Operators of computing halls rent out graphics processors for rendering and machine learning. They need a 2U single-socket GPU server for racks that already have a coolant loop. It holds a 400 W processor, twelve memory modules and four liquid-cooled 300 W GPU cards with their own hoses. The cards are 111 mm high, 250 mm long, two slots wide and 0.9 kg each. Two more full-height cards must fit at the rear. A later order may bring air-cooled GPU cards, so there must be places for extra fans.

Technicians stand in the cold aisle, at the front. There they change drives and power supplies while the server runs, and either supply must carry it alone. The rack's mains and coolant are at the rear. Fans are changed from above, with the running server pulled out on its rails. None of this, nor opening the covers, may need a tool.

| Target or limit | Value |
|---|---|
| Volume | 2,000 a year |
| Rack | 19-inch, 2U: height 88.1 mm at most, ears 482.6 mm, screws 465.1 mm apart, body under 450 mm |
| Rails (given) | keyholes for four studs a side, 200 mm apart, neck 4 mm, head 7 mm |
| Length over plugs and couplings | 1,050 mm at most |
| Mass, equipped | 28 kg at most |
| Supplies (given) | two CRPS, 73.5 x 40 x 185 mm, 12 V, 217 A; C20 inlets |
| Drives | six, 3.5-inch; a socket takes 40 N to mate, 20 N to part |
| Hand force | 25 N at most |
| Air | 35 °C in; at most 20 K warmer out, with one fan stopped |
| Coolant (given) | PG25, 40 °C, 3.5 bar, 0.6 l/min a branch, spare branches free |
| Processor | 85 °C at most |
| Mechanical parts, without boards and bought electronics | €700 at most |

## Design

**Where the heat and the current go**

I start with the power. Processor 400 W, cards 1,200 W, memory 12 x 8 = 96 W, four fans 120 W and six drives 54 W make 1,870 W. One supply gives 12 V x 217 A = 2,604 W, so it can carry everything, with room for regulator losses.

The cards' heat leaves in the coolant. The rest, with the supplies' losses, is about 450 W into air. I plan for a 15 K rise: 450 / (1.2 x 1,005 x 0.015) = 25 l/s. An air-cooled processor would raise that to 850 W and 47 l/s. Its heat sink would also have to hold 50 K / 400 W = 0.125 K/W, in air already warmed by the drives. The coolant is in the rack anyway, so the processor gets a copper cold plate on a spare branch.

**Four cards under an 86 mm wall**

A card 111 mm high can't stand in 2U. The cards lie flat, two above each other on each side: four slots of 20.32 mm take 81.3 mm. Between the stacks is a tunnel 183 mm wide for the processor, its memory and the rear ports. Each pair of cards sits in a cage with its own riser board. The cage lifts out after three thumbscrews and its leads, so cards are fitted on the bench.

The front is harder. Drives and supplies must both face the cold aisle. Drives across the full width, with the supplies in a row behind them, would put the supplies out of the technician's reach, and the 185 mm added to a length of 910 mm would break the 1,050 mm limit. So two columns of three drives stand at the sides, at a pitch of 27.6 mm, and the supplies lie side by side between them. A deck above the supplies carries the controls and a blanked low-profile slot.

The price is that mains has to travel from the rear inlets to the front. Each cord runs along the left tunnel wall and under the fans, comes out through a bushing in the face plate, and plugs into its supply. To change a supply, the technician pulls the plug and turns it aside. That draws 22 mm of cord, most of it from a bow 32 mm high behind the plate.

**The fan row and what passes under it**

Fans of 80 mm would move more air, but the power path from the supplies to the main board runs beneath the row. Board, terminals, busbars and screw heads reach 20.7 mm above the underside. An 80 mm fan above that ends over 100 mm up. I take four fans of 60 x 56 mm on a deck at 22 mm; they end at 84 mm. Each sits in a steel box with two finger grips and drops into a socket 10 mm off centre, so a box that is turned round stands too high for the cover to shut. Beside the row, four empty 80 mm cages with sockets wait for the air-cooled cards.

The two busbars are tinned copper, 21 x 4 mm. At a screw hole 66 mm² is left, so 217 A gives 3.3 A/mm².

**A thin floor hung from rails**

The rails hold eight studs in the side walls; at 28 kg each carries 34 N on average. Sheet of 1.5 mm would be stiffer, but on the pan and covers alone, about 0.85 m², it adds 3.3 kg, and the inner walls add more. With six drives that passes 28 kg. I stay at 1 mm and use shape instead: three ribs 3 mm high under the processor, and a cross stiffener behind the drives whose roof holds up the drive cages and the centre wall, and through them the front floor. The cages hang from it by angles riveted to their inner walls and turned towards the supplies. With tabs turned into the bays, the screws would reach 2.2 mm into a 3.5-inch drive in the top one. As the angles are pieces of their own, one cage fits both sides. The outer walls have none, as only 1.25 mm is free between them and the pan's sides.

**Swapping by hand**

A drive socket needs 40 N and the hand may give 25 N, so each tray has a lever. The hand pushes about 75 mm from the pin, and the heels bear on the cage wall about 8 mm from it: 40 x 8 / 83 = 3.9 N. A blue button catches the lever. Pressed, it lets a torsion spring swing the lever out 85°, and the lever becomes the handle.

One long cover would bare the whole server for a fan change, so there are three. Pins on their flanges ride in slots slanted at 30°. Sprung buttons hold the front and middle covers, and two captive thumbscrews hold the rear one. The front cover's latches lie above the supplies and catch the drive cages' inner walls; at the pan's walls their leaves would hang 3.4 mm into the top drives. The front slot pays for this: the left latch hangs 1.4 mm above the back of a card there and comes down almost to it when pressed, and the card's socket, 7.4 mm wide, would reach 1 mm into the latch. So the slot stays blanked and takes no card. Only the middle cover comes off to reach the fans.

**The cold plate**

At 0.6 l/min the coolant warms by 400 / (0.0102 kg/s x 3,900) = 10 K. Seventy fins 0.3 mm thick and 4 mm high stand in a brazed chamber. The chamber's roof is 2 mm thick and spans 16 mm beyond the fins: 0.5 x 0.35 x 16² / 2² = 11 MPa at 3.5 bar. Six springs press the plate on with about 440 N. The hoses leave through grommets in the blank of a low-profile rear slot.

**Making 2,000 a year for the money**

A press die for a pan 794 mm long would never pay at this volume. The pan, covers, cages and panels are punched on a turret and folded, which asks for one thickness, bend radii of 1 mm and forms kept clear of the bends. Small pieces needed several times per server, such as tray pans, fan boxes, card supports and latch leaves, repay a die. Galvanised sheet needs no coating after cutting; only the black front pieces are powder-coated. Rivets join the chassis, with countersunk heads because the underside and walls must stay flush. The trays' bezels, levers and buttons, and the grips, are moulded in flame-retardant PC-ABS, which allows hinge lugs and finger shapes in one piece. The plate is milled, skived and furnace-brazed. Fans, supplies, hoses, couplings, connectors and fasteners are bought.

**Building it**

Standoffs and studs go into the pan first, then the sleeves, walls, rear panel and drive cages are riveted in. Boards and busbars follow, then the fan cage and the stiffener. Next come inlets, cords, face plates and ears. The rear riser cage goes in with its blanks, then the processor, cold plate, hoses and memory. The card cages are built aside and lowered in. Fans, trays and supplies follow, the trays with their levers open, as the heels of a shut lever don't pass the cage wall, and the covers last, the rear one before the middle one.

**What the brief gets**

- Rack: met for the ears and screws, which are on the standard, and for the body, 448 mm over the ears' screw heads. Height is 88 mm unloaded, but only as drawn: folded sheet varies by more than the 0.1 mm left. Loaded, it is missed: I estimate 0.9 mm of floor sag at 28 kg, which makes 88.9 mm, and only about 0.8 mm is free above a full-height neighbour. This is the weakest point of the thin floor. It needs a second cross stiffener, behind the fans, which costs some of the 1.4 kg left below. As 88.1 - 88 = 0.1 mm is too little for sag and folding tolerance together, the covers must also come down, and with them all that touches them or nearly does: the first stiffener's roof and the drive cages, within the 0.8 mm free over the top drives, the card cages, on which the rear cover's front edge lies, and the grip of the rear riser cage. Whether it gets there must be checked on a loaded chassis.
- Rails: met, four studs a side at 200 mm, with 4 mm necks and 7 mm heads.
- Length: met, 910 mm from cord plug to coolant couplings.
- Mass: not shown yet. With six drives I reckon 24 + 4 x 0.65 = 26.6 kg, but the 24 kg is an estimate. Only 1.4 kg is left for the second stiffener, two more rear cards and the extra fans, so both builds are to be weighed before release.
- One supply alone: met on rating, 2,604 W against 1,870 W plus regulator losses.
- Six 3.5-inch drives: met. The top ones end at 85.2 mm, 0.8 mm under the stiffener's roof.
- Two more full-height cards: met, two slots 20.32 mm apart with 120 mm brackets and a riser. The third rear slot, a low-profile one, is lost to the hoses.
- Places for extra fans: met, four. Their airflow is to be tested.
- No tools: met for covers and supplies, and for drives and fans only if the spare comes ready in its tray or box. A bare drive or fan has to be screwed in first. So I have spare fans delivered boxed, and spare trays with them, into which drives are screwed on the bench beforehand. Whether a screwdriver is allowed there must be asked of the operators; if not, the trays need snap-in pins instead of screws. The rear cover can't come off before the middle one.
- Hand force: met for drives, about 4 N to seat one and 20 N to part it. Latches, supplies, cord plugs and fan plugs are to be tested.
- Supply change while running: to be tested. I estimate 26 mm of slack in the cord for the 22 mm needed.
- Fan change while running: to be tested, with the middle cover off. The rack's cords and hoses must be long enough to follow the server out on its rails.
- Air with one fan stopped, processor temperature, and tightness at 3.5 bar: to be tested.
- Cost: not costed. Turret work instead of large dies, bare galvanised sheet and rivets serve it, but the parts must be priced against the €700 before release.

**Open points**

The model below doesn't have this yet:

- Stiffer floor, with lower roof, cages and covers: holds up release.

design.py (build123d, millimetres) builds the pieces and their assembly, and ends with product, the parts list, where each made piece names the folder of its shop programs. Its other words: bodies: what moves as one, the first standing still; joins: how the copies of a body hold; joints: a tree, each at 0 in the pose drawn; stops: copies that meet at the end of a range; springs: their two ends; cables: drawn only; order: each copy with the way it comes from, and how far; show: about six seconds of the product at work; limbs: a latch, tab or flap that bends as part of its piece; yearly: how many are made in a year; spec: the ratings, loads, sizes and flows of such a product; tools: tool points with their payload. Part 1 of 3:

FILE: design.py
"""2U single-socket server for four liquid-cooled GPU cards."""
from itertools import pairwise
from math import cos, radians, sin, tan

from build123d import *

UP, DOWN, LEFT, RIGHT, FRONT, REAR = (0, 0, 1), (0, 0, -1), (-1, 0, 0), (1, 0, 0), (0, -1, 0), (0, 1, 0)
ADD, CUT, SIDES, HERE = Mode.ADD, Mode.SUBTRACT, (-1, 1), [Location()]


def span(middle, size):
    return middle - size / 2, middle + size / 2


def row(middle, pitch, count):
    return [middle + pitch * (i - (count - 1) / 2) for i in range(count)]


def grid(us, vs):
    return [(u, v) for u in us for v in vs]


def handed(path, side):
    return [(side * u, v) for u, v in path][::side]


def spots(way, xs, ys, zs, along=None):
    """A pattern of places on a face that looks that way."""
    along = along or (REAR if way[0] else RIGHT)
    return [Plane((x, y, z), along, way).location for x in xs for y in ys for z in zs]


def repeat(places, pattern):
    return [place * spot for place in places for spot in pattern]


def sunk(places, depth):
    return repeat(places, [Pos(0, 0, -depth)])


def behind(places, depth):
    return repeat(places, [Pos(0, 0, -depth) * Rot(180, 0, 0)])


# Chassis
T, DRAFT = 1, 0.6
WIDTH, DEPTH, HEIGHT, WALL = 439.5, 794, 88, 86
OUT, IN, LID, BACK = WIDTH / 2, WIDTH / 2 - T, HEIGHT - T, DEPTH - T
STIFFENER_Y, TUNNEL_X, TUNNEL_Y = 184.7, 92.5, (311, 398, 776)
ROOF_Y, ROOF_TAB_Y, CENTRE_X, CAGE_TAB_X = 135, (156, 168), 7, 103.5  # the stiffener's roof, and the tabs by which the walls hang from it
RAIL_Y, STUD_D, STUD_NECK = row(400, 200, 4), 4, 1.4  # headed studs for the keyholes of the rails' inner members
TIE_Y, CORD_Z = (490, 680), (56, 70)
BOW_Y, BOW_H = row(108, 70, 3), 32  # a bow of slack in each cord, which its plug draws out
RACK_WIDTH, RACK_HOLES, RACK_Z = 482.6, 465.1, 21.83  # rack 19: middle hole of the lower unit
EAR_T, EAR_Z, HANDLE_X, HANDLE_Z, HANDLE_PITCH, HANDLE_OUT, HANDLE_D, HANDLE_R, HANDLE_THREAD = 2, (3, WALL), 234, 48.3, 32, 16, 5, 7, 7

# Covers
COVER_Y = {"front": (1, 179), "middle": (181, 423), "rear": (430, DEPTH - 1)}
LAP = 10
COVER_PIN_Y = {"front": (52, 150), "middle": (215, 335), "rear": (470, 560, 680)}  # pins in slanted slots
LATCH_Y = {"front": 71, "middle": 360}
COVER_GAP, COVER_PIN_Z, COVER_SLOPE, BUTTON_X, BUTTON_D = 0.2, 81.5, 30, 177, 20
LEAF_T, LEAF_ROOT, LEAF_Z, LEAF_TIP, LEAF_SWING = 0.6, 153, 82.4, 2, 2.6  # latch under each button
VENT_X, VENT_Y = (-175, -54, 54, 163), 163
COVER_WAY = (0, cos(radians(COVER_SLOPE)), sin(radians(COVER_SLOPE)))

# Drive bays; a tray's origin is the middle of its front
CAGE_X, CAGE_IN, CAGE_END, GUIDE_Y, BAY_PITCH, BAY_Z = 163, 53.5, 172, (32, 100, 145), 27.6, 44.25
TRAY_T, TRAY_X, TRAY_FLOOR, TRAY_TOP, TRAY_FRONT = 0.8, 53.1, -13.55, 5.95, 14
FACE_Y, FACE_Z, LEVER_X, LEVER_BACK, LEVER_END, LEVER_SWING = -6, 12.75, (-52, 37), 2, 34.8, 85
PIVOT, CATCH_PIVOT, CATCH_SWING, CATCH_BACK, CATCH_SPRING_X, BUTTON_END = (-46.5, -0.7), (36, 9), 5.8, -4.3, 43.5, 46.4
BEZEL_BACK, BEZEL_BOSSES, LIGHT_X, LIGHT_Z, PEG_Y, PEG_Z = 12, [(-38, -8.2), (29, 8.2)], 50.1, 5.5, (55, 155), 2.9
LUG_Z, HEEL_Z, HEEL_OUT, HEEL_T = (2.9, 5.8), (6, 9.8), 1.7, 2.6
PIN_SEAT, PIN_BORE = 1.98, 2.2  # for pins of 2
PIPE_LINE = [(LIGHT_X + 0.7, FACE_Y), (LIGHT_X + 0.7, 15), (TRAY_X - TRAY_T, 21), (TRAY_X - TRAY_T, CAGE_END - 1)]
WIRE, COIL_R, COIL_TURNS, COIL_PITCH, LEG_ANGLE, SHORT_LEG = 0.5, 1.6, 8, 0.55, 50, 3.2
DRIVE_W, DRIVE_L, DRIVE_H, DRIVE_END, SATA_X = 101.6, 147, 26.1, 169, 20.68  # drive 3.5
DRIVE_Z = TRAY_FLOOR + TRAY_T
SATA_Z, DRIVE_HOLES = DRIVE_Z + 3.5, (DRIVE_END - 28.5, DRIVE_END - 28.5 - 101.6)
CAGES = [Pos(s * CAGE_X, 0, 0) for s in SIDES]
HANGER_Z = (68, 76)  # rivets of the angles by which the cages hang
HANGERS = [cage * Pos(0, sum(ROOF_TAB_Y) / 2, 0) * Rot(0, 0, a) for cage, a in zip(CAGES, (0, 180))]
BAYS = row(BAY_Z, BAY_PITCH, 3)
TRAYS = repeat(CAGES, [Pos(0, 0, z) for z in BAYS])
STOP_W, STOP_Z = 10, ((BAYS[0] + TRAY_FLOOR, 13), *[span(z + TRAY_FLOOR, 9) for z in BAYS[1:]], (78, WALL - 2 * T))
FILLED = (2, 4)  # trays that hold a drive

# Supply bays and front panels
MODULE_X, PSU_X, PSU_Z, PSU_W, PSU_H, PSU_L = 54, 13.3, 23.4, 73.5, 40, 185  # CRPS
SLEEVE_X, SLEEVE_TOP = span(PSU_X, PSU_W + 0.8), PSU_Z + PSU_H / 2 + 0.5
PSU_FAN_X, PSU_INLET_X, PSU_CARD_Z, PSU_LATCH_ROOT, PSU_LATCH_SWING, CORD_X = -16.5, 15.7, -10.7, (35.5, 48), 3, -36.3
HEX, HEX_PITCH, DECK = 4.5, 5.55, 58
SLOT_X, SLOT_Y, SLOT_Z = (-92.3, -12.8), 12, 72.8
USB_X, USB_Z, DISPLAY_X, SWITCH_X, LED_X, LED_Z = (63.5, 97.2), 73, 46.9, (76.5, 84.3), row(80.4, 4.15, 6), 62.4
MODULES = [Pos(s * MODULE_X, 0, 0) for s in SIDES]
SUPPLIES = repeat(MODULES, [Pos(PSU_X, 0, PSU_Z)])

# Fans
FAN, FAN_L, FAN_HOLES, FAN_PITCH, FAN_Y, FAN_DECK, GRIP_Z = 60, 56, 50, 64, 248.5, 22, 32.5  # fan 60
FAN_Z, BOX_X = FAN_DECK + 2 * T + FAN / 2, FAN / 2 + 0.2
FANS = [Pos(x, FAN_Y, FAN_Z) for x in row(0, FAN_PITCH, 4)]
FAN_PLUG_Y = -10  # off centre, so that a box that is turned round stands on the deck
FAN_PLUGS = repeat(FANS, [Pos(0, FAN_PLUG_Y, 0)])
SIDE_X, SIDE_Y, SIDE_DEEP, SIDE_PORT_PITCH = 173, (244, 311.5), 24, 22
SIDE_CAGES = [Pos(x, y, 0) for x, y in grid((-SIDE_X, SIDE_X), SIDE_Y)]
SIDE_PORTS = [(x, y - SIDE_DEEP - 7.5) for x, y in grid((-SIDE_X, SIDE_X), SIDE_Y)]

# Slots: PCIe bracket 120 or 79.2 x 18.42, pitch 20.32, board 1.57, key 59.05 from the bracket's outer face
SLOT_PITCH, SLOT_MIDDLE, BRACKET_W, BRACKET_T, BRACKET_Y, BRACKET_SCREW = 20.32, 43.3, 18.42, 0.8, 780, (-6.5, -5)
FULL, LOW, CARD_OFFSET, CARD_SEAT, RISER_GAP, SOCKET_Y = 120, 79.2, 6.35, 3.6, 110.6, BRACKET_Y - 59.05 - 30
TONGUE_L, TONGUE_GAP = 3, 1.2  # a bracket's tongue, and the gap between the slot frame and the seat behind it
SLOTS = row(SLOT_MIDDLE, SLOT_PITCH, 4)
X16_TAB, X8_TAB, X8_SHIFT, LOW_DROP = 84.3, 51.3, 16.5, 36.8  # PCIe card edges; a low-profile card's edge lies nearer its bracket's tab
GPU_WALL, GPU_TAB, GPU_FRONT, GPU_NOSE, GPU_HOSE_X, STRAP = 93, 210.2, 404, 529, (142, 164), (108, 672)
CAGE_GRIP, CAGE_GRIP_R, PAD_T = (160, 407.3), 15, 0.95
SUPPORT_X, SUPPORT_W, SUPPORT_H, SUPPORT_SCREW_Y, LUG_H = 180.5, 12, 5.5, 520, 5
REAR_TAB, REAR_SLOT_Y, INLET_X, INLET_Z = -31.5, 660, -58.5, (24.5, 61.5)
RISER_FRONT, RISER_GRIP, RISER_GRIP_W, RISER_TONGUE, SHELF_Z, HOOK_Y, HOOK_Z = 579, (73.5, 586), 6, (640, 731.5), 44, 669, 71
HANDS = [Pos(0, 0, 2 * SLOT_MIDDLE) * Rot(0, 180, 0), Location()]  # the left cards hang upside down
GPUS = repeat(HANDS, [Pos(0, 0, z) for z in SLOTS[::2]])
GPU_BRACKET = Pos(GPU_TAB, BRACKET_Y, 0) * Rot(180, 0, 0)
REAR_BRACKETS = [Pos(REAR_TAB, BRACKET_Y, z) * Rot(0, 0, 180) for z in SLOTS[1:]]
FRONT_BRACKET = Pos(SLOT_X[1], SLOT_Y, SLOT_Z)
SUPPORTS = [Pos((card * Pos(SUPPORT_X, 0, 0)).position + (0, 0, LUG_H + T)) for card in GPUS]
CAGE_GRIPS = [Pos(s * CAGE_GRIP[0], CAGE_GRIP[1], WALL) for s in SIDES]

# Boards
PCB, MAIN_PCB, BOARD_Z, PANEL_Z = 1.6, 2, 6, DECK + 5
BOARD_TOP, PANEL_TOP = BOARD_Z + MAIN_PCB, PANEL_Z + PCB
CPU_Y, DIMM_X = 468, [s * x for s in SIDES for x in row(68.75, 7.1, 6)]
RIB_Y, RIB_W, RIB_H = row(CPU_Y, 55, 3), 22, 3
BAR_X, BAR_Y, BAR_W, BAR_T, TERMINAL_H, BAR_END = (-14, 14), (232, 250), 21, 4, 5.5, 299  # under the fans
POWER_SOCKET, NETWORK_CHIP, CHIP, CHIP_H = (5, 297.5), (26, 714), 17, 1.5
LAN_X, STACK_X, VGA_X, REAR_SWITCH_X = (31, 51), 70.5, 4.5, -23.5
MAIN_HOLES = grid((-106, 106), (295, 387)) + grid((-76, 76), (377,)) + grid((-54, 54), (561,)) + [(-72, 722), (54, 699), (-20, 740), (18, 752)]
POWER_HOLES = grid((-106, 106), (208, 274)) + grid((-50, 50), (208,))
PANEL_HOLES = grid((10, 99), (26, 52))
BACKPLANE_HOLES = grid((-48.5, 48.5), (8, 81))
RISER_HOLES = grid((570, 755), row(SLOT_MIDDLE, 46, 2))
REAR_RISER_HOLES, LOW_RISER_HOLES = grid((610, 750), (40, 70)), grid((591, 726), (29,))
RISER_X, REAR_RISER_X = GPU_TAB - RISER_GAP - PCB, REAR_TAB + RISER_GAP + PCB
LOW_RISER_X, RISER_WALL = REAR_RISER_X - LOW_DROP, REAR_RISER_X + 5
BACKPLANES = repeat(CAGES, [Plane.XZ.offset(-CAGE_END - T - PCB).location])
RISERS = repeat(HANDS, [Plane.YZ.offset(RISER_X).location])
REAR_RISER, LOW_RISER = (Plane((x, 0, 0), FRONT, LEFT).location for x in (REAR_RISER_X, LOW_RISER_X))
# Headers for the leads, in their boards' coordinates
MAIN_GPU, MAIN_RISERS, MAIN_LANES = grid((-106, 106), (336, 360)), grid((-98, 98), (378,)), grid((-62, 62), (345,))
MAIN_DRIVES, MAIN_PANEL, MAIN_CONTROL = grid((-40, 40), (330,)), (70, 318), (70, 298)
POWER_DRIVES, POWER_FANS, POWER_CONTROL, PANEL_LEAD = grid((-92, 92), (207,)), grid((-106, 106), (225, 250)), (70, 207), (30, 45)
BACKPLANE_POWER, BACKPLANE_DATA, RISER_POWER, RISER_LANES = (-32, 42), (-22, 58), (572, 57), (578, 32)

# Cold plate
PLATE_W, PLATE_L, BASE_T, COVER_T, PLATE_Z, PLATE_HOLE = 87, 112, 3, 6, 17.5, 4.5
FIN, FIN_PITCH, FIN_H, FIN_L, FINS = 0.3, 0.8, 4, 48, 70
POCKET_W, POCKET_L, POCKET_R, PORT_D, PORTS = 57, 80, 3.5, 8, [(6, -31), (-8, 33)]
PLATE_SCREWS = grid((-24, 24), (-49.5, 49.5)) + grid((-39.5, 39.5), (0,))
PLATE_TOP, PLATE_SPRING = PLATE_Z + BASE_T + COVER_T, 9
HOSE_D, BORE, BARB, HOSE_Z, HOSE_X, HOSE_END = 11, 6, 14, SLOTS[1], (8, -15), 858
BARB_D, RIDGE_D, CLAMP_D, GROMMET_D = 6.4, 7.2, 10.4, 14  # the clamp squeezes the hose's wall by a fifth
GPU_HOSE_Y, GPU_HOSE_END, GPU_HOSE_SHIFT = 480, 800, 26

# Forms of the turret and the dies
TAP_M3 = {"type": "extrude", "tap": 3, "h": 1.1, "down": True}
RIVET_SINK = {"type": "countersink", "d": 5.5, "hole": 3.1, "cone": 120}
SCREW_SINK = {**RIVET_SINK, "hole": 3.2}
RIVET_HOLE, CLEAR_M3, STANDOFF_D, FERRULE_D = 3.1, 3.4, 4.2, 5.6


def on_floor(points, z=0, way=DOWN):
    return [spot for x, y in points for spot in spots(way, [x], [y], [z])]


def on_walls(x, ys, zs):
    return spots(LEFT, [-x], ys, zs) + spots(RIGHT, [x], ys, zs)


# Fastener patterns: each place lies under the head and looks away from the work
CAGE_RIVETS = on_floor(grid((-25, 25), (15, 150)))
SLEEVE_RIVETS = on_floor(grid((-31.5, 44.5), (25, 160)))
SIDE_RIVETS = {side: on_floor(grid((-23.5, 23.5), [y])) for side, y in ((-1, 7.5 - SIDE_DEEP), (1, SIDE_DEEP + 5))}
PORT_SCREWS = [(u, y) for x, y in SIDE_PORTS for u in span(x, SIDE_PORT_PITCH)]
PANEL_RIVET_Y, PANEL_RIVET_Z = (25, 75), 65
GUIDE_RIVETS = {-1: grid(row(-151.5, 39, 3), [426.5]), 1: grid(row(148.5, 37, 3), [411])}
FRAME_RIVETS, CORNER_SCREWS = grid(row(151, 39.5, 3), [753]), [(197.5, 412), (197.5, 770)]
FACE_SCREWS = spots(FRONT, [-29.6], [0], (8.8, 39.3)) + spots(FRONT, [46.2], [0], [49.2])
BLANK_SCREW = spots(RIGHT, [BRACKET_T], [BRACKET_SCREW[0]], [BRACKET_SCREW[1]])
GPU_SCREWS = repeat([Pos(0, 0, z) * GPU_BRACKET for z in SLOTS], BLANK_SCREW)
FAN_SCREWS = [spot for way in (FRONT, REAR) for spot in spots(way, span(0, FAN_HOLES), [way[1] * (FAN_L / 2 + T)], [-FAN_HOLES / 2])]
GRIPS = [Rot(0, 0, a) * Pos(BOX_X, 0, GRIP_Z) for a in (0, 180)]
RISER_GRIP_PEGS = spots(DOWN, (-4.5, 4.5), [0], [-T])
GRIP_PEGS = spots(RIGHT, [T], (-5, 5), [-6])
STRAP_PEGS, STRAP_SLIDE = spots(UP, [0], (-68, 68), [WALL]), 7  # the ends slide inwards, and the strap bows up by 24
LEAF_RIVETS = on_floor([(144.5, -7.5), (147.5, 0), (144.5, 7.5)], HEIGHT, UP)
LATCH_IN = {"front": OUT - CAGE_X + CAGE_IN, "middle": 0}  # the front latches catch the drive cages' inner walls
LATCHES = {name: [Pos(0, y, 0) * Rot(0, 0, a) * Pos(-LATCH_IN[name], 0, 0) for a in (180, 0)] for name, y in LATCH_Y.items()}
EAR_SCREWS = on_walls(OUT + EAR_T, [14], (20, 68)) + on_walls(OUT + EAR_T, [30], [44])
STIFFENER_SCREWS = on_walls(OUT, [192], [72])
CAGE_SCREWS, CENTRE_SCREW = (spots(UP, xs, [sum(ROOF_TAB_Y) / 2], [LID]) for xs in ((-CAGE_TAB_X, CAGE_TAB_X), [CENTRE_X]))
GPU_THUMBS, COVER_THUMBS = spots(REAR, (93.5, 205), [DEPTH], [SLOT_MIDDLE]), spots(REAR, (-85, 85), [DEPTH + T], [78])
FAN_POSTS, GPU_POSTS = grid((-118, 118), span(FAN_Y, 28)), grid((-176, 176), (393,))
PLACES = {
    "Rivet": {
        "cages": repeat(CAGES, CAGE_RIVETS),
        "sleeves": repeat(MODULES, SLEEVE_RIVETS),
        "centre": on_floor(grid([CENTRE_X], (25, 150))),
        "side cages": repeat(SIDE_CAGES, SIDE_RIVETS[-1] + SIDE_RIVETS[1]),
        "shelf": spots(RIGHT, [RISER_WALL], (586.5, 595.5), [SHELF_Z + 8]),
        "tunnels": on_floor(grid((-85.5, 85.5), (440, 490, 600, 755))),
        "rear floor": on_floor(grid((-150, -45, 45, 150), (787,))),
        "rear walls": on_walls(OUT, [786.5], (15, 65)),
        "panels": spots(LEFT, [CAGE_IN - CAGE_X], PANEL_RIVET_Y, [PANEL_RIVET_Z]) + spots(RIGHT, [CAGE_X - CAGE_IN], PANEL_RIVET_Y, [PANEL_RIVET_Z]),
        **{f"gpu {s}": on_floor(GUIDE_RIVETS[s] + handed(FRAME_RIVETS, s), WALL, UP) for s in SIDES},
        **{f"hanger {s}": spots((s, 0, 0), [s * (CAGE_X - CAGE_IN)], [sum(ROOF_TAB_Y) / 2], HANGER_Z) for s in SIDES}},
    "Keyhole stud": {"rails": on_walls(OUT, RAIL_Y, [RACK_Z]), "hooks": spots(LEFT, [TUNNEL_X - T], span(HOOK_Y, 60), [HOOK_Z])},
    "Long rivet": {"panels": spots(RIGHT, [1.5 * T], PANEL_RIVET_Y, [PANEL_RIVET_Z])},
    "Leaf rivet": {name: repeat(LATCHES[name], LEAF_RIVETS) for name in LATCHES},
    "Cover pin": {name: on_walls(OUT + COVER_GAP + T, ys, [COVER_PIN_Z]) for name, ys in COVER_PIN_Y.items()},
    "Standoff": {"pan": on_floor(MAIN_HOLES + POWER_HOLES + GPU_POSTS + PORT_SCREWS, 0, UP)},
    "Tall standoff": {"pan": on_floor(FAN_POSTS, 0, UP)},
    "Short standoff": {
        "panel": on_floor(PANEL_HOLES, DECK, UP),
        "rear": [spot for y, z in REAR_RISER_HOLES for spot in spots(LEFT, [RISER_WALL], [y], [z])],
        "low": [spot for y, z in LOW_RISER_HOLES for spot in spots(LEFT, [LOW_RISER_X + 5], [y], [z])],
        **{f"gpu {s}": [hand * spot for y, z in RISER_HOLES for spot in spots(RIGHT, [GPU_WALL], [y], [z])] for s, hand in zip(SIDES, HANDS)}},
    "Screw": {
        "main": on_floor(MAIN_HOLES, BOARD_TOP, UP),
        "power": on_floor(POWER_HOLES, BOARD_TOP, UP),
        "fans": on_floor(FAN_POSTS, FAN_DECK + T, UP),
        "ports": on_floor(PORT_SCREWS, BOARD_TOP, UP),
        "low": repeat([LOW_RISER], on_floor([(-y, z) for y, z in LOW_RISER_HOLES], PCB, UP)),
        "panel": on_floor(PANEL_HOLES, PANEL_TOP, UP),
        **{f"cage {s}": repeat([board], on_floor(BACKPLANE_HOLES)) for s, board in zip(SIDES, BACKPLANES)},
        **{f"gpu {s}": repeat([board], on_floor(RISER_HOLES, PCB, UP)) for s, board in zip(SIDES, RISERS)},
        "rear": repeat([REAR_RISER], on_floor([(-y, z) for y, z in REAR_RISER_HOLES], PCB, UP))},
    "Bracket screw": {
        "front": repeat([FRONT_BRACKET], BLANK_SCREW),
        "rear": repeat(REAR_BRACKETS, BLANK_SCREW),
        "front frame": on_floor(grid((-75, -30), (19,)), DECK + 2 * T, UP),
        "rear frame": spots(REAR, [REAR_TAB + 5.5], [DEPTH], (33, 73)) + spots(REAR, [83.5], [DEPTH], (52, 64)),
        **{f"gpu {s}": repeat([hand], GPU_SCREWS) for s, hand in zip(SIDES, HANDS)}},
    "Support screw": {i: repeat([bar], on_floor([(0, SUPPORT_SCREW_Y)], -T - 2 * LUG_H)) for i, bar in enumerate(SUPPORTS)},
    "Face screw": {"faces": repeat(MODULES, FACE_SCREWS)},
    "Flat screw": {"riser": spots(UP, row(28.5, 41.5, 3), [772], [WALL]), "stiffener": STIFFENER_SCREWS, "roof": CAGE_SCREWS + CENTRE_SCREW},
    "Corner screw": {f"gpu {s}": on_floor(handed(CORNER_SCREWS, s), WALL, UP) for s in SIDES},
    "Stiffener nut": {"bar": behind(STIFFENER_SCREWS, 2 * T)},
    "Ear screw": {"ears": EAR_SCREWS},
    "Ear nut": {"ears": behind(EAR_SCREWS, EAR_T + T)},
    "Handle screw": {s: spots(REAR, [s * HANDLE_X], [0], span(HANDLE_Z, HANDLE_PITCH)) for s in SIDES},
    "Busbar screw": {"bars": spots(UP, BAR_X, BAR_Y, [BOARD_TOP + TERMINAL_H + BAR_T])},
    "Bezel screw": {i: [tray * spots(REAR, [x], [TRAY_FRONT + TRAY_T], [z])[0] for x, z in BEZEL_BOSSES] for i, tray in enumerate(TRAYS)},
    "Drive screw": {i: repeat([TRAYS[i]], on_walls(DRIVE_W / 2 + TRAY_T, DRIVE_HOLES, [DRIVE_Z + 6.35])) for i in FILLED},

    "Fan screw": {i: repeat([fan], FAN_SCREWS) for i, fan in enumerate(FANS)},
    "Plate screw": {"plate": on_floor([(x, CPU_Y + y) for x, y in PLATE_SCREWS], PLATE_TOP + PLATE_SPRING, UP)},
    "Thumbscrew": {
        **{f"gpu {s}": repeat([hand], GPU_THUMBS) for s, hand in zip(SIDES, HANDS)},
        **{f"foot {s}": on_floor([post], BOARD_Z + T, UP) for s, post in zip(SIDES, GPU_POSTS)},
        "cover": COVER_THUMBS},
}
RACK_SCREWS = spots(FRONT, span(0, RACK_HOLES), [-EAR_T], [RACK_Z])
EARTHS = spots(RIGHT, [-TUNNEL_X], [735], INLET_Z)  # a stud for each feed
TIES = spots(RIGHT, [T - TUNNEL_X], TIE_Y, [sum(CORD_Z) / 2])
INLETS = spots(REAR, [INLET_X], [DEPTH], INLET_Z, LEFT)
HOSE_HOLES = spots(REAR, HOSE_X, [BRACKET_Y], [HOSE_Z])


def at(piece, *sets):
    return [place for key in sets or PLACES[piece] for place in PLACES[piece][key]]


# ---------------------------------------------------------------- features

def plane(axis, level):
    """Sketch planes: x takes (y, z), y takes (x, z), z takes (x, y)."""
    return {"x": Plane.YZ.offset(level), "y": Plane.XZ.offset(-level), "z": Plane.XY.offset(level)}[axis]


def rect(u, v):
    return [(u[0], v[0]), (u[1], v[0]), (u[1], v[1]), (u[0], v[1])]

def pull(sketch, axis, reach, mode=ADD, taper=0):
    way = Vector({"x": RIGHT, "y": REAR, "z": UP}[axis]) * (reach[1] - reach[0])
    extrude([face if face.normal_at().dot(way) > 0 else -face for face in sketch.faces()], way.length, taper=taper, mode=mode)


def prism(axis, outline, reach, mode=ADD, taper=0, r=0):
    with BuildSketch(plane(axis, reach[0])) as sketch:
        Polygon(*outline, align=None)
        if r:
            fillet(sketch.vertices(), r)
    pull(sketch.sketch, axis, reach, mode, taper)


def block(x, y, z, mode=ADD):
    with Locations(Pos(sum(x) / 2, sum(y) / 2, sum(z) / 2)):
        Box(*[abs(b - a) for a, b in (x, y, z)], mode=mode)


def pads(places, length, width, reach, mode=ADD):
    with Locations(*sunk(places, -sum(reach) / 2)):
        Box(length, width, abs(reach[1] - reach[0]), mode=mode)


def rods(places, d, reach, mode=ADD):
    with Locations(*sunk(places, -sum(reach) / 2)):
        Cylinder(d / 2, abs(reach[1] - reach[0]), mode=mode)


def holes(places, d, depth=3):
    rods(places, d, (-depth, 0.01), CUT)


def windows(places, length, width):
    pads(places, length, width, (-2.5, 0.5), CUT)


def turned(profile, mode=ADD):
    """A profile of (radius, z), revolved about z."""
    with BuildSketch(Plane.XZ) as sketch:
        Polygon(*profile, align=None)
    revolve(sketch.sketch, Axis.Z, mode=mode)


def fold(axis, path, reach, t=T, r=None):
    """Sheet that lies to the left of a path, bent to an inside radius r."""
    points = [Vector(p) for p in path]
    normals = [(b - a).normalized().rotate(Axis.Z, 90) for a, b in pairwise(points)]
    others = [p + (m + n) * t / (1 + m.dot(n)) for p, m, n in zip(points, normals[:1] + normals, normals + normals[-1:])]
    with BuildSketch(plane(axis, reach[0])) as sketch:
        Polygon(*points, *others[::-1], align=None)
        for point, other, (m, n) in zip(points[1:], others[1:], pairwise(normals)):
            inner, outer = (other, point) if m.cross(n).Z > 0 else (point, other)
            fillet(sketch.vertices().sort_by_distance(inner)[0], r or t)
            fillet(sketch.vertices().sort_by_distance(outer)[0], (r or t) + t)
    pull(sketch.sketch, axis, reach)


def forms(form, places, t=T):
    """One kind of form, pressed into the sheet whose face lies at each place."""
    kind, h = form["type"], form.get("h", 0)
    if kind == "extrude":
        rods(places, form["tap"] + t, (-t - h, -t))
        holes(places, form["tap"], t + h)
    elif kind == "countersink":
        with Locations(*places):
            CounterSinkHole(form["hole"] / 2, form["d"] / 2, t + 0.01, form["cone"])
    elif kind == "halfshear":
        rods(places, form["d"], (0, h))
        rods(places, form["d"], (-t, h - t), CUT)
    elif kind == "lance":
        pads(places, form["w"], form["l"], (-t, 0), CUT)
        pads(repeat(places, [Pos(0, -form["l"] / 2, 0)]), form["w"], t, (-t, form["l"] - t / 2))
    else:
        with BuildPart(mode=Mode.PRIVATE) as bump:
            if kind == "bridge":
                prism("y", [(-form["l"] / 2, 0), (form["l"] / 2, 0), (form["l"] / 2 - h, h), (h - form["l"] / 2, h)], span(0, form["w"]))
            elif "d" in form:
                turned([(0, 0), (form["d"] / 2 + h, 0), (form["d"] / 2, h), (0, h)])
            else:
                prism("z", rect(span(0, form["l"] + 2 * h), span(0, form["w"] + 2 * h)), (0, h), taper=45, r=form["r"] + h)
        for depth, mode in ((0, ADD), (t, CUT)):
            with Locations(*sunk(places, depth)):
                add(bump.part, mode=mode)
        if "hole" in form:
            holes(sunk(places, -h), form["hole"], t + 0.01)


def honeycomb(origin, region, y, pitch=HEX_PITCH, flats=HEX):
    """Hexagon vents in a wall across y, cut short at the rim of their region."""
    with BuildSketch(plane("y", y - 1)) as vents:
        with Locations([(origin[0] + pitch * (i + j % 2 / 2), origin[1] + j * pitch * sin(radians(60))) for i, j in grid(range(-2, 18), range(-10, 4))]):
            RegularPolygon(flats / 2, 6, major_radius=False, rotation=30)
        Polygon(*region, align=None, mode=Mode.INTERSECT)
    pull(Sketch([face for face in vents.sketch.faces() if face.area > 0.3 * flats ** 2]), "y", (y - 1, y + 2), CUT)


def tube(points, d, bore=0, r=0):
    """Round rod or hose along straight runs joined by bends."""
    with BuildLine(mode=Mode.PRIVATE) as path:
        FilletPolyline(*points, radius=r)
    with BuildSketch(Plane(points[0], z_dir=Vector(points[1]) - Vector(points[0]))) as section:
        Circle(d / 2)
        if bore:
            Circle(bore / 2, mode=CUT)
    sweep(section.sketch, path.wire())


def stakes(places, d, staked):
    """Pegs through 1 mm of sheet: with their heads, or as moulded."""
    rods(places, d, (-T, 0 if staked else 0.5 * 1.5 ** 2))
    if staked:
        rods(places, 1.5 * d, (0, 0.5))


def cross(z, size):
    pads(HERE + [Rot(0, 0, 90)], size, size / 5, (z - size / 3, z), CUT)


# ---------------------------------------------------------------- chassis

def latch_slot(name):
    """The way of a latch's tip through the wall that it catches, as (y, z)."""
    slope = tan(radians(COVER_SLOPE))
    a, b, low, hook = *span(LATCH_Y[name], LEAF_TIP + 0.5), LEAF_Z - 3.9, LEAF_Z - 1.1
    return [(a, low), (b + 0.6, low), (b + 0.6 + (WALL - low) / slope, WALL), (b + 3.2, WALL), (b + 1, hook + slope),
            (b, hook), (b, LEAF_Z + 0.3), (a, LEAF_Z + 0.3)]


def make_pan():
    with BuildPart() as pan:
        fold("y", [(-OUT, WALL), (-OUT, 0), (OUT, 0), (OUT, WALL)], (0, DEPTH))
        with BuildSketch(plane("x", -OUT)) as slots:
            for y in sum(COVER_PIN_Y.values(), ()):
                with Locations(Pos(y, COVER_PIN_Z) * Rot(0, 0, COVER_SLOPE) * Pos(8, 0)):
                    SlotOverall(20, 4.4)
                with Locations((y + 4, WALL)):
                    Rectangle(4.6, 2)
            Polygon(*latch_slot("middle"), align=None)
        pull(slots.sketch, "x", (-OUT, OUT), CUT)
        holes(sunk(at("Standoff") + at("Tall standoff"), -T), STANDOFF_D)
        forms({"type": "emboss", "l": 20, "w": 3, "r": 1.4, "h": PSU_Z - PSU_H / 2 - T}, repeat(MODULES, spots(UP, (-10, 28), (25, 95, 160), [T], REAR)))
        forms({"type": "emboss", "l": 410, "w": RIB_W, "r": 3, "h": RIB_H}, spots(UP, [0], RIB_Y, [T]))
        holes(at("Ear nut"), 5.4)
        forms(RIVET_SINK, at("Rivet", "cages", "sleeves", "centre", "side cages", "tunnels", "rear floor", "rear walls"))
        forms(RIVET_SINK, behind(at("Keyhole stud", "rails"), T))
        forms(SCREW_SINK, at("Flat screw", "stiffener"))
    return pan.part


def make_drive_cage():
    x = CAGE_IN + T
    floors = [z + TRAY_FLOOR for z in BAYS]
    guide = BAY_PITCH - (TRAY_TOP - TRAY_FLOOR) - 0.3
    with BuildPart() as cage:
        fold("y", [(-x, LID), (-x, T), (x, T), (x, LID)], (0, CAGE_END - T))
        block(span(0, 120), (ROOF_Y - T, CAGE_END), (WALL - 2 * T, LID), CUT)
        for side in SIDES:
            for z in STOP_Z:  # stops for the trays, seats for the backplane
                fold("z", handed([(x, 160), (x, CAGE_END + T), (x - STOP_W, CAGE_END + T)], side), z)
        block(span(0, 120), (LATCH_Y["front"] - 13, LATCH_Y["front"] + 17), (WALL, LID), CUT)
        prism("x", latch_slot("front"), span(0, 120), CUT)
        windows(spots(LEFT, [-x], [LEVER_BACK + 2.6], [z for bay in BAYS for z in span(bay, sum(HEEL_Z))]), 6, 5)
        holes(CAGE_RIVETS, RIVET_HOLE)
        forms({"type": "emboss", "l": 20, "w": 3, "r": 1.4, "h": floors[0] - 2 * T}, spots(UP, (-41, 41), GUIDE_Y, [2 * T], REAR))
        forms(TAP_M3, [spot for u, z in BACKPLANE_HOLES for spot in spots(REAR, [u], [CAGE_END + T], [z])])
        for way in (LEFT, RIGHT):
            wall = [-way[0] * CAGE_IN]
            forms({"type": "bridge", "l": 22, "w": guide, "h": 2.4}, spots(way, wall, GUIDE_Y, [z - guide / 2 for z in floors[1:]]))
            forms({"type": "bridge", "l": 22, "w": 4, "h": 2.4}, spots(way, wall, GUIDE_Y, [BAYS[2] + TRAY_TOP + 2.3]))
            forms(RIVET_SINK, spots(way, wall, PANEL_RIVET_Y, [PANEL_RIVET_Z]) + spots(way, wall, [sum(ROOF_TAB_Y) / 2], HANGER_Z))
        holes([Pos(-CAGE_X if nut.position.X > 0 else CAGE_X, 0, 0) * nut for nut in sunk(at("Ear nut"), -2.5)], 8.8)
    return cage.part


def make_cage_hanger():
    """An angle on a drive cage's inner wall, by which the cage hangs from the stiffener's roof."""
    x = CAGE_IN + T
    with BuildPart() as hanger:
        fold("y", [(x + STOP_W, WALL), (x, WALL), (x, 64)], span(0, 12))
        holes(spots(LEFT, [CAGE_IN], [0], HANGER_Z), RIVET_HOLE)
        forms(TAP_M3, spots(UP, [CAGE_X - CAGE_TAB_X], [0], [WALL]))
    return hanger.part


def make_centre_wall():
    with BuildPart() as wall:
        fold("y", [(-T / 2, LID), (-T / 2, T), (13, T)], (0, 170))
        block(span(0, 4), (ROOF_Y - T, CAGE_END), (WALL - 2 * T, LID), CUT)
        fold("y", [(13, WALL), (-T / 2, WALL), (-T / 2, 80)], ROOF_TAB_Y)
        holes(at("Long rivet") + at("Rivet", "centre"), RIVET_HOLE)
        forms(TAP_M3, sunk(CENTRE_SCREW, T))
    return wall.part


def make_supply_sleeve():  # CRPS bay 74.3 x 40.5
    (a, b), top = SLEEVE_X, SLEEVE_TOP
    with BuildPart() as sleeve:
        fold("y", [(39, T), (b + T, T), (b + T, top + T), (a - T, top + T), (a - T, 2 * T), (-37, 2 * T)], (3, PSU_L - 2))
        for z in ((4.5, 13), (35, 42.8)):
            fold("z", [(-34.5, T), (a, T), (a, 10)], z)
        fold("x", [(T, 54), (T, top), (10, top)], (40, b - T))
        windows(spots(RIGHT, [b + T], [13], [PSU_Z]), 11, 13)  # seat of the supply's latch
        holes(SLEEVE_RIVETS, RIVET_HOLE)
        forms(TAP_M3, sunk(FACE_SCREWS, T))
    return sleeve.part


def make_face_plate():
    left, top = SLEEVE_X[0] - 0.2, SLEEVE_TOP + 0.3
    with BuildPart() as plate:
        prism("y", [(-52, 3), (left, 3), (left, top), (52, top), (52, 57.3), (-52, 57.3)], (0, T), r=0.6)
        windows(spots(FRONT, [CORD_X], [0], [PSU_Z]), 14, 15)
        holes(FACE_SCREWS, CLEAR_M3)
        holes(spots(FRONT, [-35.3], [0], [8.8]) + spots(FRONT, [41.3], [0], [49.2]), 1.8)
        honeycomb((-44.5, 49.2), [(-49.5, 5.5), (-42.2, 5.5), (-42.2, 12.3), (-47.2, 12.3), (-47.2, 35.8), (-36.4, 35.8), (-36.4, 41.5), (-33.6, 41.5),
                                  (-33.6, 46.4), (38.3, 46.4), (38.3, 55.2), (-49.5, 55.2)], 0)
    return plate.part


def front_panel(side):
    a, b = T / 2, CAGE_X - CAGE_IN - T
    fold("y", handed([(a, 71), (a, DECK), (b, DECK), (b, 71)], side), (9, 90))
    fold("x", [(0, LID - 0.3), (0, DECK), (10, DECK)], (side * (a + 2 * T), side * (b - 2 * T)))
    holes(at("Rivet", "panels"), RIVET_HOLE)


def make_slot_panel():
    with BuildPart() as panel:
        front_panel(-1)
        block((SLOT_X[0] + T, SLOT_X[1] + T), (0, T), (62, 85), CUT)
        holes(at("Long rivet"), RIVET_HOLE)
        forms(TAP_M3, sunk(at("Bracket screw", "front frame"), T))
        honeycomb((-99, 78.4), rect((-104, -94), (63.6, 83)), 0)
        honeycomb((-6.9, 73.4), rect((-9.2, -4.6), (63.6, 83)), 0)
    return panel.part


def make_control_panel():
    with BuildPart() as panel:
        front_panel(1)
        windows(spots(FRONT, USB_X, [0], [USB_Z]), 15, 15.7)
        windows(spots(FRONT, [DISPLAY_X], [0], [PANEL_TOP + 5.1]), 16.1, 10.8)
        holes(spots(FRONT, LED_X, [0], [LED_Z]), 1.5)
        holes(sunk(at("Short standoff", "panel"), -T), STANDOFF_D)
        forms(RIVET_SINK, at("Long rivet"))
        forms({"type": "emboss", "l": 15.4, "w": 7.6, "r": 3.7, "h": 0.4}, spots(REAR, [sum(SWITCH_X) / 2], [T], [PANEL_TOP + 3.6]))
        holes(spots(FRONT, SWITCH_X, [0], [PANEL_TOP + 3.6]), 5.4)
        honeycomb((11.1, 78.2), rect((6, 37.8), (63.4, 82.8)), 0)
    return panel.part


def make_front_slot_frame():
    a, b = SLOT_X
    seat = b - LOW + TONGUE_L
    with BuildPart() as frame:
        fold("z", [(b, 1.2), (b, SLOT_Y), (a, SLOT_Y), (a, 1.2)], (DECK + 3 * T, 85.5))
        fold("x", [(SLOT_Y - T, 70), (SLOT_Y - T, DECK + T), (25, DECK + T)], (a + 7, b - 7))
        fold("y", [(seat, SLOT_Z + 6), (seat, DECK + T), (a + 10, DECK + T)], (SLOT_Y + TONGUE_GAP, 25))  # stands behind the blank's tongue
        block((-83, -16.3), span(SLOT_Y, 4), span(SLOT_Z, 14), CUT)
        holes(at("Bracket screw", "front frame"), CLEAR_M3)
        forms(TAP_M3, sunk(at("Bracket screw", "front"), BRACKET_T))
    return frame.part


def make_stiffener():
    y = STIFFENER_Y
    with BuildPart() as bar:
        fold("x", [(y, 67), (y, LID), (ROOF_Y, LID)], span(0, 2 * IN - 4 * T))
        fold("z", [(-IN, 198), (-IN, y - T), (IN, y - T), (IN, 198)], (67, 77))
        windows(spots(UP, VENT_X, [VENT_Y], [LID]), 46, 22)  # under the front cover's vents
        holes(at("Stiffener nut"), STANDOFF_D)
        forms(SCREW_SINK, at("Flat screw", "roof"))
    return bar.part


def tunnel_wall(side):
    a, b, c = TUNNEL_Y
    with BuildPart() as wall:
        fold("y", handed([(80, T), (TUNNEL_X, T), (TUNNEL_X, WALL - 2 * T)], side), (b, c))
        fold("y", handed([(TUNNEL_X + 6, WALL), (TUNNEL_X - T, WALL), (TUNNEL_X - T, 32)], side), (a, b))
        for y in ((b - 1, RIB_Y[0] + 15), span(RIB_Y[1], 30), span(RIB_Y[2], 30)):
            block((0, side * 100), y, (0, T + RIB_H + 0.5), CUT)
        holes(at("Rivet", "tunnels"), RIVET_HOLE)
        if side < 0:
            holes(sunk(EARTHS, -T), 4)
            forms({"type": "bridge", "l": 13, "w": 5, "h": 2.2}, TIES)
        else:
            forms(RIVET_SINK, behind(at("Keyhole stud", "hooks"), T))
    return wall.part


def make_tunnel_wall_left():
    return tunnel_wall(-1)


def make_tunnel_wall_right():
    return tunnel_wall(1)


def make_rear_panel():
    def ports(xs, zs, length, width):
        windows(spots(REAR, xs, [DEPTH], zs), length, width)

    with BuildPart() as panel:
        fold("x", [(782, T), (DEPTH, T), (DEPTH, WALL - 3 * T)], span(0, 2 * IN - 4 * T))
        fold("x", [(DEPTH, 70), (DEPTH, WALL - T), (768, WALL - T)], (-88, -42))
        fold("z", [(IN, 781.5), (IN, DEPTH), (-IN, DEPTH), (-IN, 781.5)], (4, 76))
        for side in SIDES:
            block((side * 99.5, side * 199.5), span(DEPTH, 4), (6, WALL), CUT)
        prism("y", [(REAR_TAB + 10, 25), (43, 25), (43, 45), (76, 45), (76, WALL), (REAR_TAB + 10, WALL)], span(DEPTH, 4), CUT)
        ports([INLET_X], INLET_Z, 33.2, 26.2)
        ports(LAN_X, [BOARD_TOP + 7], 15, 12.5)
        ports([STACK_X], [BOARD_TOP + 16], 16.5, 29.5)
        ports([VGA_X], [BOARD_TOP + 6.3], 30.5, 10)
        holes(spots(REAR, [REAR_SWITCH_X], [DEPTH], [BOARD_TOP + 3.6]), 5.4)
        holes(at("Thumbscrew", "gpu -1", "gpu 1"), FERRULE_D)
        holes(at("Rivet", "rear floor", "rear walls"), RIVET_HOLE)
        holes(at("Bracket screw", "rear frame") + COVER_THUMBS[1:], CLEAR_M3)
        forms(TAP_M3, sunk(COVER_THUMBS[:1], T))
        ports((-211.5, -205, -93.5, 93.5, 205, 211.5), row(21, 6, 5) + row(62, 6, 4), 4, 4)
        ports([-85, 85], row(21, 6, 5), 4, 4)
        ports([-85], row(59, 6, 3), 4, 4)
        ports([-34], row(47.5, 5.4, 11), 3.5, 3.5)
        ports(row(INLET_X, 6, 5), (6.25, 43, 79), 4, 2.5)
        ports(row(22.5, 6, 18), [6.25], 4, 2.5)
        ports([*row(-16, 6, 3), 18], [21.8], 4, 2.5)
    return panel.part


def make_rear_slot_frame():  # lifts out with the riser cage
    with BuildPart() as frame:
        fold("z", [(REAR_TAB + 10, BACK), (REAR_TAB, BACK), (REAR_TAB, BRACKET_Y), (76, BRACKET_Y)], (23, 82.5))
        fold("z", [(60, BRACKET_Y), (79, BRACKET_Y), (79, BACK - T), (88, BACK - T)], (44, 82.5))
        fold("x", [(BRACKET_Y + T, 81), (BRACKET_Y + T, WALL - T), (767.5, WALL - T)], (REAR_TAB + 4, 75))
        block((49.5, 80), span(BRACKET_Y, 4), (20, 44), CUT)
        windows(repeat(REAR_BRACKETS[1:], spots(REAR, [-58], [0], [0])), 95, 12.7)
        windows(repeat(REAR_BRACKETS[:1], spots(REAR, [-40.5], [0], [0])), 67, GROMMET_D + 3)
        forms({"type": "bridge", "l": 16, "w": TONGUE_L, "h": T + TONGUE_GAP}, spots(FRONT, [REAR_TAB + LOW - TONGUE_L / 2], [BRACKET_Y], [SLOTS[1]], UP))  # takes the low tongue
        forms(TAP_M3, sunk(at("Bracket screw", "rear"), BRACKET_T))
        forms(TAP_M3, sunk(at("Bracket screw", "rear frame") + at("Flat screw", "riser"), T) + sunk(COVER_THUMBS[1:], 2 * T))
    return frame.part


def bracket(length):  # PCIe bracket
    fold("z", [(-length, 0), (0, 0), (0, -10.6)], span(0, BRACKET_W), BRACKET_T)
    for side in SIDES:
        prism("y", [(-length, side * 5.1), (TONGUE_L - length, side * 5.1), (7 - length, side * BRACKET_W / 2), (-length, side * BRACKET_W / 2)], (0, T), CUT)
    holes(BLANK_SCREW, CLEAR_M3)


def perforation(middle, columns, pitch=7.5, rows=3, row_pitch=4.4):
    return (spots(REAR, row(middle, pitch, columns), [BRACKET_T], row(0, row_pitch, rows))
            + spots(REAR, row(middle, pitch, columns - 1), [BRACKET_T], row(0, row_pitch, rows - 1)))


def make_front_blank():
    with BuildPart() as blank:
        bracket(LOW)
        holes(repeat([Pos(0, 0, 0.8)], perforation(-34.8, 11, 5.93, 4, 3.15)), 2)
    return blank.part


def make_slot_blank():
    with BuildPart() as blank:
        bracket(FULL)
        holes(perforation(-59, 13), 3)
    return blank.part


def make_hose_blank():
    with BuildPart() as blank:
        bracket(LOW)
        holes(spots(REAR, [REAR_TAB - x for x in HOSE_X], [BRACKET_T], [0]), GROMMET_D)
        holes(perforation(-28, 1) + perforation(-60, 3), 3)
    return blank.part

def ear(side):
    with BuildPart() as ear:
        fold("z", handed([(OUT, 40), (OUT, -EAR_T), (RACK_WIDTH / 2, -EAR_T)], side), EAR_Z, EAR_T, 1)
        fillet(ear.edges().filter_by(Axis.Y).group_by(lambda edge: side * edge.center().X)[-1], 1.5)
        holes(at("Ear screw"), 4.5)
        forms({"type": "countersink", "d": 9.2, "hole": 8, "cone": 90}, behind([RACK_SCREWS[side > 0]], EAR_T), EAR_T)
        forms({"type": "countersink", "d": 5.6, "hole": 3.2, "cone": 90}, at("Handle screw", side), EAR_T)
        forms({"type": "emboss", "l": 13, "w": 12, "r": 1, "h": 0.3}, spots(FRONT, [side * 232], [-EAR_T], [76.6]), EAR_T)  # label field
    return ear.part


def make_ear_left():
    return ear(-1)


def make_ear_right():
    return ear(1)


def make_handle():
    a, b = span(0, HANDLE_PITCH)
    with BuildPart() as handle:
        tube([(0, 0, a), (0, -HANDLE_OUT, a), (0, -HANDLE_OUT, b), (0, 0, b)], HANDLE_D, r=HANDLE_R)
        for d, depth in ((3, HANDLE_THREAD), (2.5, HANDLE_THREAD + 1)):
            holes(spots(REAR, [0], [0], (a, b)), d, depth)
    return handle.part


# ---------------------------------------------------------------- covers

def cover(name, start):
    a, b = COVER_Y[name]
    x = OUT + COVER_GAP + T
    fold("y", [(x, 76.5), (x, HEIGHT), (-x, HEIGHT), (-x, 76.5)], (start, b - 22))
    block(span(0, 2 * x - 4 * T), (start if name == "rear" else a, b), (LID, HEIGHT))
    forms(RIVET_SINK, at("Cover pin", name))
    if name in LATCHES:
        holes(repeat(LATCHES[name], spots(UP, [BUTTON_X], [0], [HEIGHT])), BUTTON_D + 1.2)
        forms({"type": "countersink", "d": 3.6, "hole": 2.1, "cone": 120}, at("Leaf rivet", name))


def make_front_cover():
    with BuildPart() as lid:
        cover("front", 43)
        forms({"type": "halfshear", "d": 5, "h": 0.4}, on_floor(grid((-199.5, 199.5), (40, 112)) + [(-123, 112), (16.5, 30), (16.5, 112)], LID))
        windows(spots(UP, [x for middle in VENT_X for x in row(middle, 6, 8)], row(VENT_Y, 6, 4), [HEIGHT]), 4, 4)
    return lid.part


def make_middle_cover():
    with BuildPart() as lid:
        cover("middle", COVER_Y["middle"][0])
    return lid.part

def make_rear_cover():
    front, edge = COVER_Y["rear"][0], COVER_Y["middle"][1]
    with BuildPart() as lid:
        cover("rear", front + 3)
        fold("x", [(DEPTH + T, 81.5), (DEPTH + T, HEIGHT), (780, HEIGHT)], span(0, 2 * IN))
        fold("x", [(front + 10, HEIGHT), (front, HEIGHT), (edge + 0.5, LID), (edge - LAP, LID)], span(0, 2 * IN - 2 * T))
        pads(COVER_THUMBS, 13, 12, (-T, 0))
        holes(COVER_THUMBS, FERRULE_D)
    return lid.part


def make_latch_leaf():
    with BuildPart() as leaf:
        fold("y", [(OUT - 0.1, LEAF_Z), (LEAF_ROOT + 10, LEAF_Z), (LEAF_ROOT, LID), (140, LID)], span(0, 22), LEAF_T, 2.5)
        for side in SIDES:
            prism("z", [(188, side * 11), (217, side * LEAF_TIP / 2), (OUT, side * LEAF_TIP / 2), (OUT, side * 11)], (80, LID), CUT)
        holes(LEAF_RIVETS, 2.1)
        holes(spots(UP, [BUTTON_X], [0], [LEAF_Z]), 4.1)
    return leaf.part


def make_latch_button(staked=True):
    high, r, dish = HEIGHT - LEAF_Z, BUTTON_D / 2, 28
    with BuildPart() as button:
        turned([(0, 0), (3, 0), (3.1, 2.4), (r - 2.1, 2.4), (r - 2, 0), (r, 0), (r - 0.1, high), (0, high)])
        with Locations(Pos(0, 0, high - 1.4 + dish) * Rot(90, 90, 0)):
            Sphere(dish, mode=CUT)
        rods(HERE, 4, (0, -LEAF_T - (0 if staked else 0.5 * 1.5 ** 2)))
        if staked:
            rods(HERE, 6, (-LEAF_T, -LEAF_T - 0.5))
    return button.part


# ---------------------------------------------------------------- drive tray

def make_tray_pan():
    t, x = TRAY_T, TRAY_X
    with BuildPart() as pan:
        fold("y", [(-x, TRAY_TOP), (-x, TRAY_FLOOR), (x, TRAY_FLOOR), (x, TRAY_TOP)], (18, 165), t, 0.5)
        fold("x", [(TRAY_FRONT, FACE_Z), (TRAY_FRONT, TRAY_FLOOR), (30, TRAY_FLOOR)], span(0, 95), t, 0.5)
        block(span(0, 2 * x - 2.6), (160, CAGE_END), (TRAY_FLOOR, DRIVE_Z))
        for y in ((28, 70), (88, 146), (161, 180)):
            prism("z", rect(span(0, 86 if y[0] > 160 else 70), y), (TRAY_FLOOR, DRIVE_Z), CUT, r=4)
        holes([spot for u, z in BEZEL_BOSSES for spot in spots(FRONT, [u], [TRAY_FRONT], [z])], 2.4)
        forms({"type": "countersink", "d": 2.6, "hole": 1.6, "cone": 90}, spots(RIGHT, [x], PEG_Y, [PEG_Z]), t)
        for way in (LEFT, RIGHT):  # drive 3.5: 6-32 side holes
            forms({"type": "emboss", "d": 5.6, "h": x - t - DRIVE_W / 2, "hole": 3.7}, spots(way, [way[0] * (t - x)], DRIVE_HOLES, [DRIVE_Z + 6.35]), t)
        small = grid(span(DRIVE_W / 2 - 69.85 / 2, 61.72), (DRIVE_END - 14, DRIVE_END - 90.6))  # drive 2.5: M3 bottom holes
        forms({"type": "countersink", "d": 5.2, "hole": 3.2, "cone": 120}, on_floor(small, TRAY_FLOOR), t)
        with BuildSketch(plane("y", TRAY_FRONT)) as vents:
            with Locations((-4.3, 0.4)), HexLocations(2.7, 12, 3):
                RegularPolygon(2.25, 6, major_radius=False)
        pull(vents.sketch, "y", (TRAY_FRONT, TRAY_FRONT + t), CUT)
    return pan.part


def make_tray_bezel():
    (px, py), swing = PIVOT, radians(LEVER_SWING)
    stop = [(px + (LEVER_BACK - py + 0.03 - (y - py) * cos(swing)) / sin(swing), y) for y in (0, 5.8)]
    with BuildPart() as bezel:
        prism("y", rect((LEVER_X[0], 52.6), span(0, 2 * FACE_Z)), (TRAY_FRONT, FACE_Y), taper=DRAFT)
        prism("y", rect((-60, LEVER_X[1] + 0.4), span(0, 30)), (FACE_Y, LEVER_BACK + 0.35), CUT, DRAFT)
        prism("z", [(-60, 0), *stop, (-60, 5.8)], span(0, 30), CUT)
        prism("y", rect((-60, 47.9), span(0, 20.8)), (FACE_Y, BEZEL_BACK), CUT, DRAFT)
        prism("y", rect((49.1, 51.3), span(0, 20)), (TRAY_FRONT, FACE_Y + 1.5), CUT, DRAFT)
        for side in SIDES:
            prism("y", rect((px - 2.6, px + 5.5), [side * z for z in LUG_Z]), (BEZEL_BACK, py - 2.5), taper=DRAFT)
        prism("z", [(px - 1, py - 2.5), (px - 3, py - 0.5), (px - 3, py - 2.5)], span(0, 12), CUT)
        prism("z", [(px + 1, py - 2.5), (px + 6, py - 2.5), (px + 6, BEZEL_BACK), (px + 5.4, BEZEL_BACK), (px + 2.6, py + 3), (px + 2.5, py - 1)], span(0, 12), CUT)
        block((-34, 25.5), (BEZEL_BACK, TRAY_FRONT), span(0, 20.2), CUT)
        with BuildSketch(plane("y", BEZEL_BACK)) as bosses:
            with Locations(BEZEL_BOSSES):
                Circle(2.4)
        pull(bosses.sketch, "y", (BEZEL_BACK, 5), taper=DRAFT)
        rods(spots(FRONT, [CATCH_SPRING_X], [BEZEL_BACK], [0]), 3.4, (0, 2))
        holes([spot for x, z in BEZEL_BOSSES for spot in spots(REAR, [x], [TRAY_FRONT], [z])], 1.7, 7.2)
        holes(spots(FRONT, [LIGHT_X], [FACE_Y], span(0, 2 * LIGHT_Z)), 1.5)
        rods([Pos(*PIVOT)], PIN_BORE, span(0, 30), CUT)
        rods([Pos(*CATCH_PIVOT)], PIN_SEAT, span(0, 30), CUT)
    return bezel.part


def make_tray_lever():
    (a, b), (px, py) = LEVER_X, PIVOT
    with BuildPart() as lever:
        prism("y", rect(LEVER_X, span(0, 2 * FACE_Z)), (LEVER_BACK, FACE_Y), taper=DRAFT)
        prism("z", [(a + 8, FACE_Y), (a, FACE_Y + 1.6), (a, FACE_Y)], span(0, 30), CUT)
        prism("z", [(a + 6.5, FACE_Y), (a + 6.5, FACE_Y + 0.5), (a + 1.5, FACE_Y + 1.5), (a + 1.5, FACE_Y)], span(0, 22), CUT)
        prism("y", rect((LEVER_END - 0.1, 40), span(0, 20.8)), (FACE_Y, LEVER_BACK), CUT, DRAFT)
        prism("y", rect((a - 1, px + 3.6), span(0, 2 * HEEL_Z[0])), (LEVER_BACK, py - 2.95), CUT, DRAFT)
        block((px + 2.4, px + 3.7), (py - 3, py - COIL_R - WIRE / 2), span(0, 2 * HEEL_Z[0]))
        for side in SIDES:
            prism("y", rect((px - 2.5, px + 3.6), (side * 7.6, side * 10.5)), (LEVER_BACK, py - 2.95), CUT, DRAFT)
            prism("y", rect((-CAGE_IN - HEEL_OUT, px - 2.5), [side * z for z in HEEL_Z]), (LEVER_BACK, LEVER_BACK + HEEL_T), taper=DRAFT)
        with BuildSketch(plane("x", LEVER_END - 0.2)) as tongue:
            with Locations((CATCH_BACK + 1.55, 0)):
                Rectangle(3, 12)
        pull(tongue.sketch, "x", (LEVER_END - 0.2, LEVER_END + 1.1))
        prism("z", [(LEVER_END + 1.1, CATCH_BACK + 0.9), (LEVER_END + 1.1, CATCH_BACK + 3.05), (LEVER_END, CATCH_BACK + 3.05)], span(0, 12), CUT)
        with BuildSketch(plane("y", FACE_Y)) as slots:
            with Locations(grid(row(-4.8, 4.15, 18), [0])):
                RectangleRounded(3.1, 21, 0.6)
        pull(slots.sketch, "y", (FACE_Y, LEVER_BACK), CUT, DRAFT)
        rods([Pos(*PIVOT)], PIN_SEAT, span(0, 30), CUT)
    return lever.part
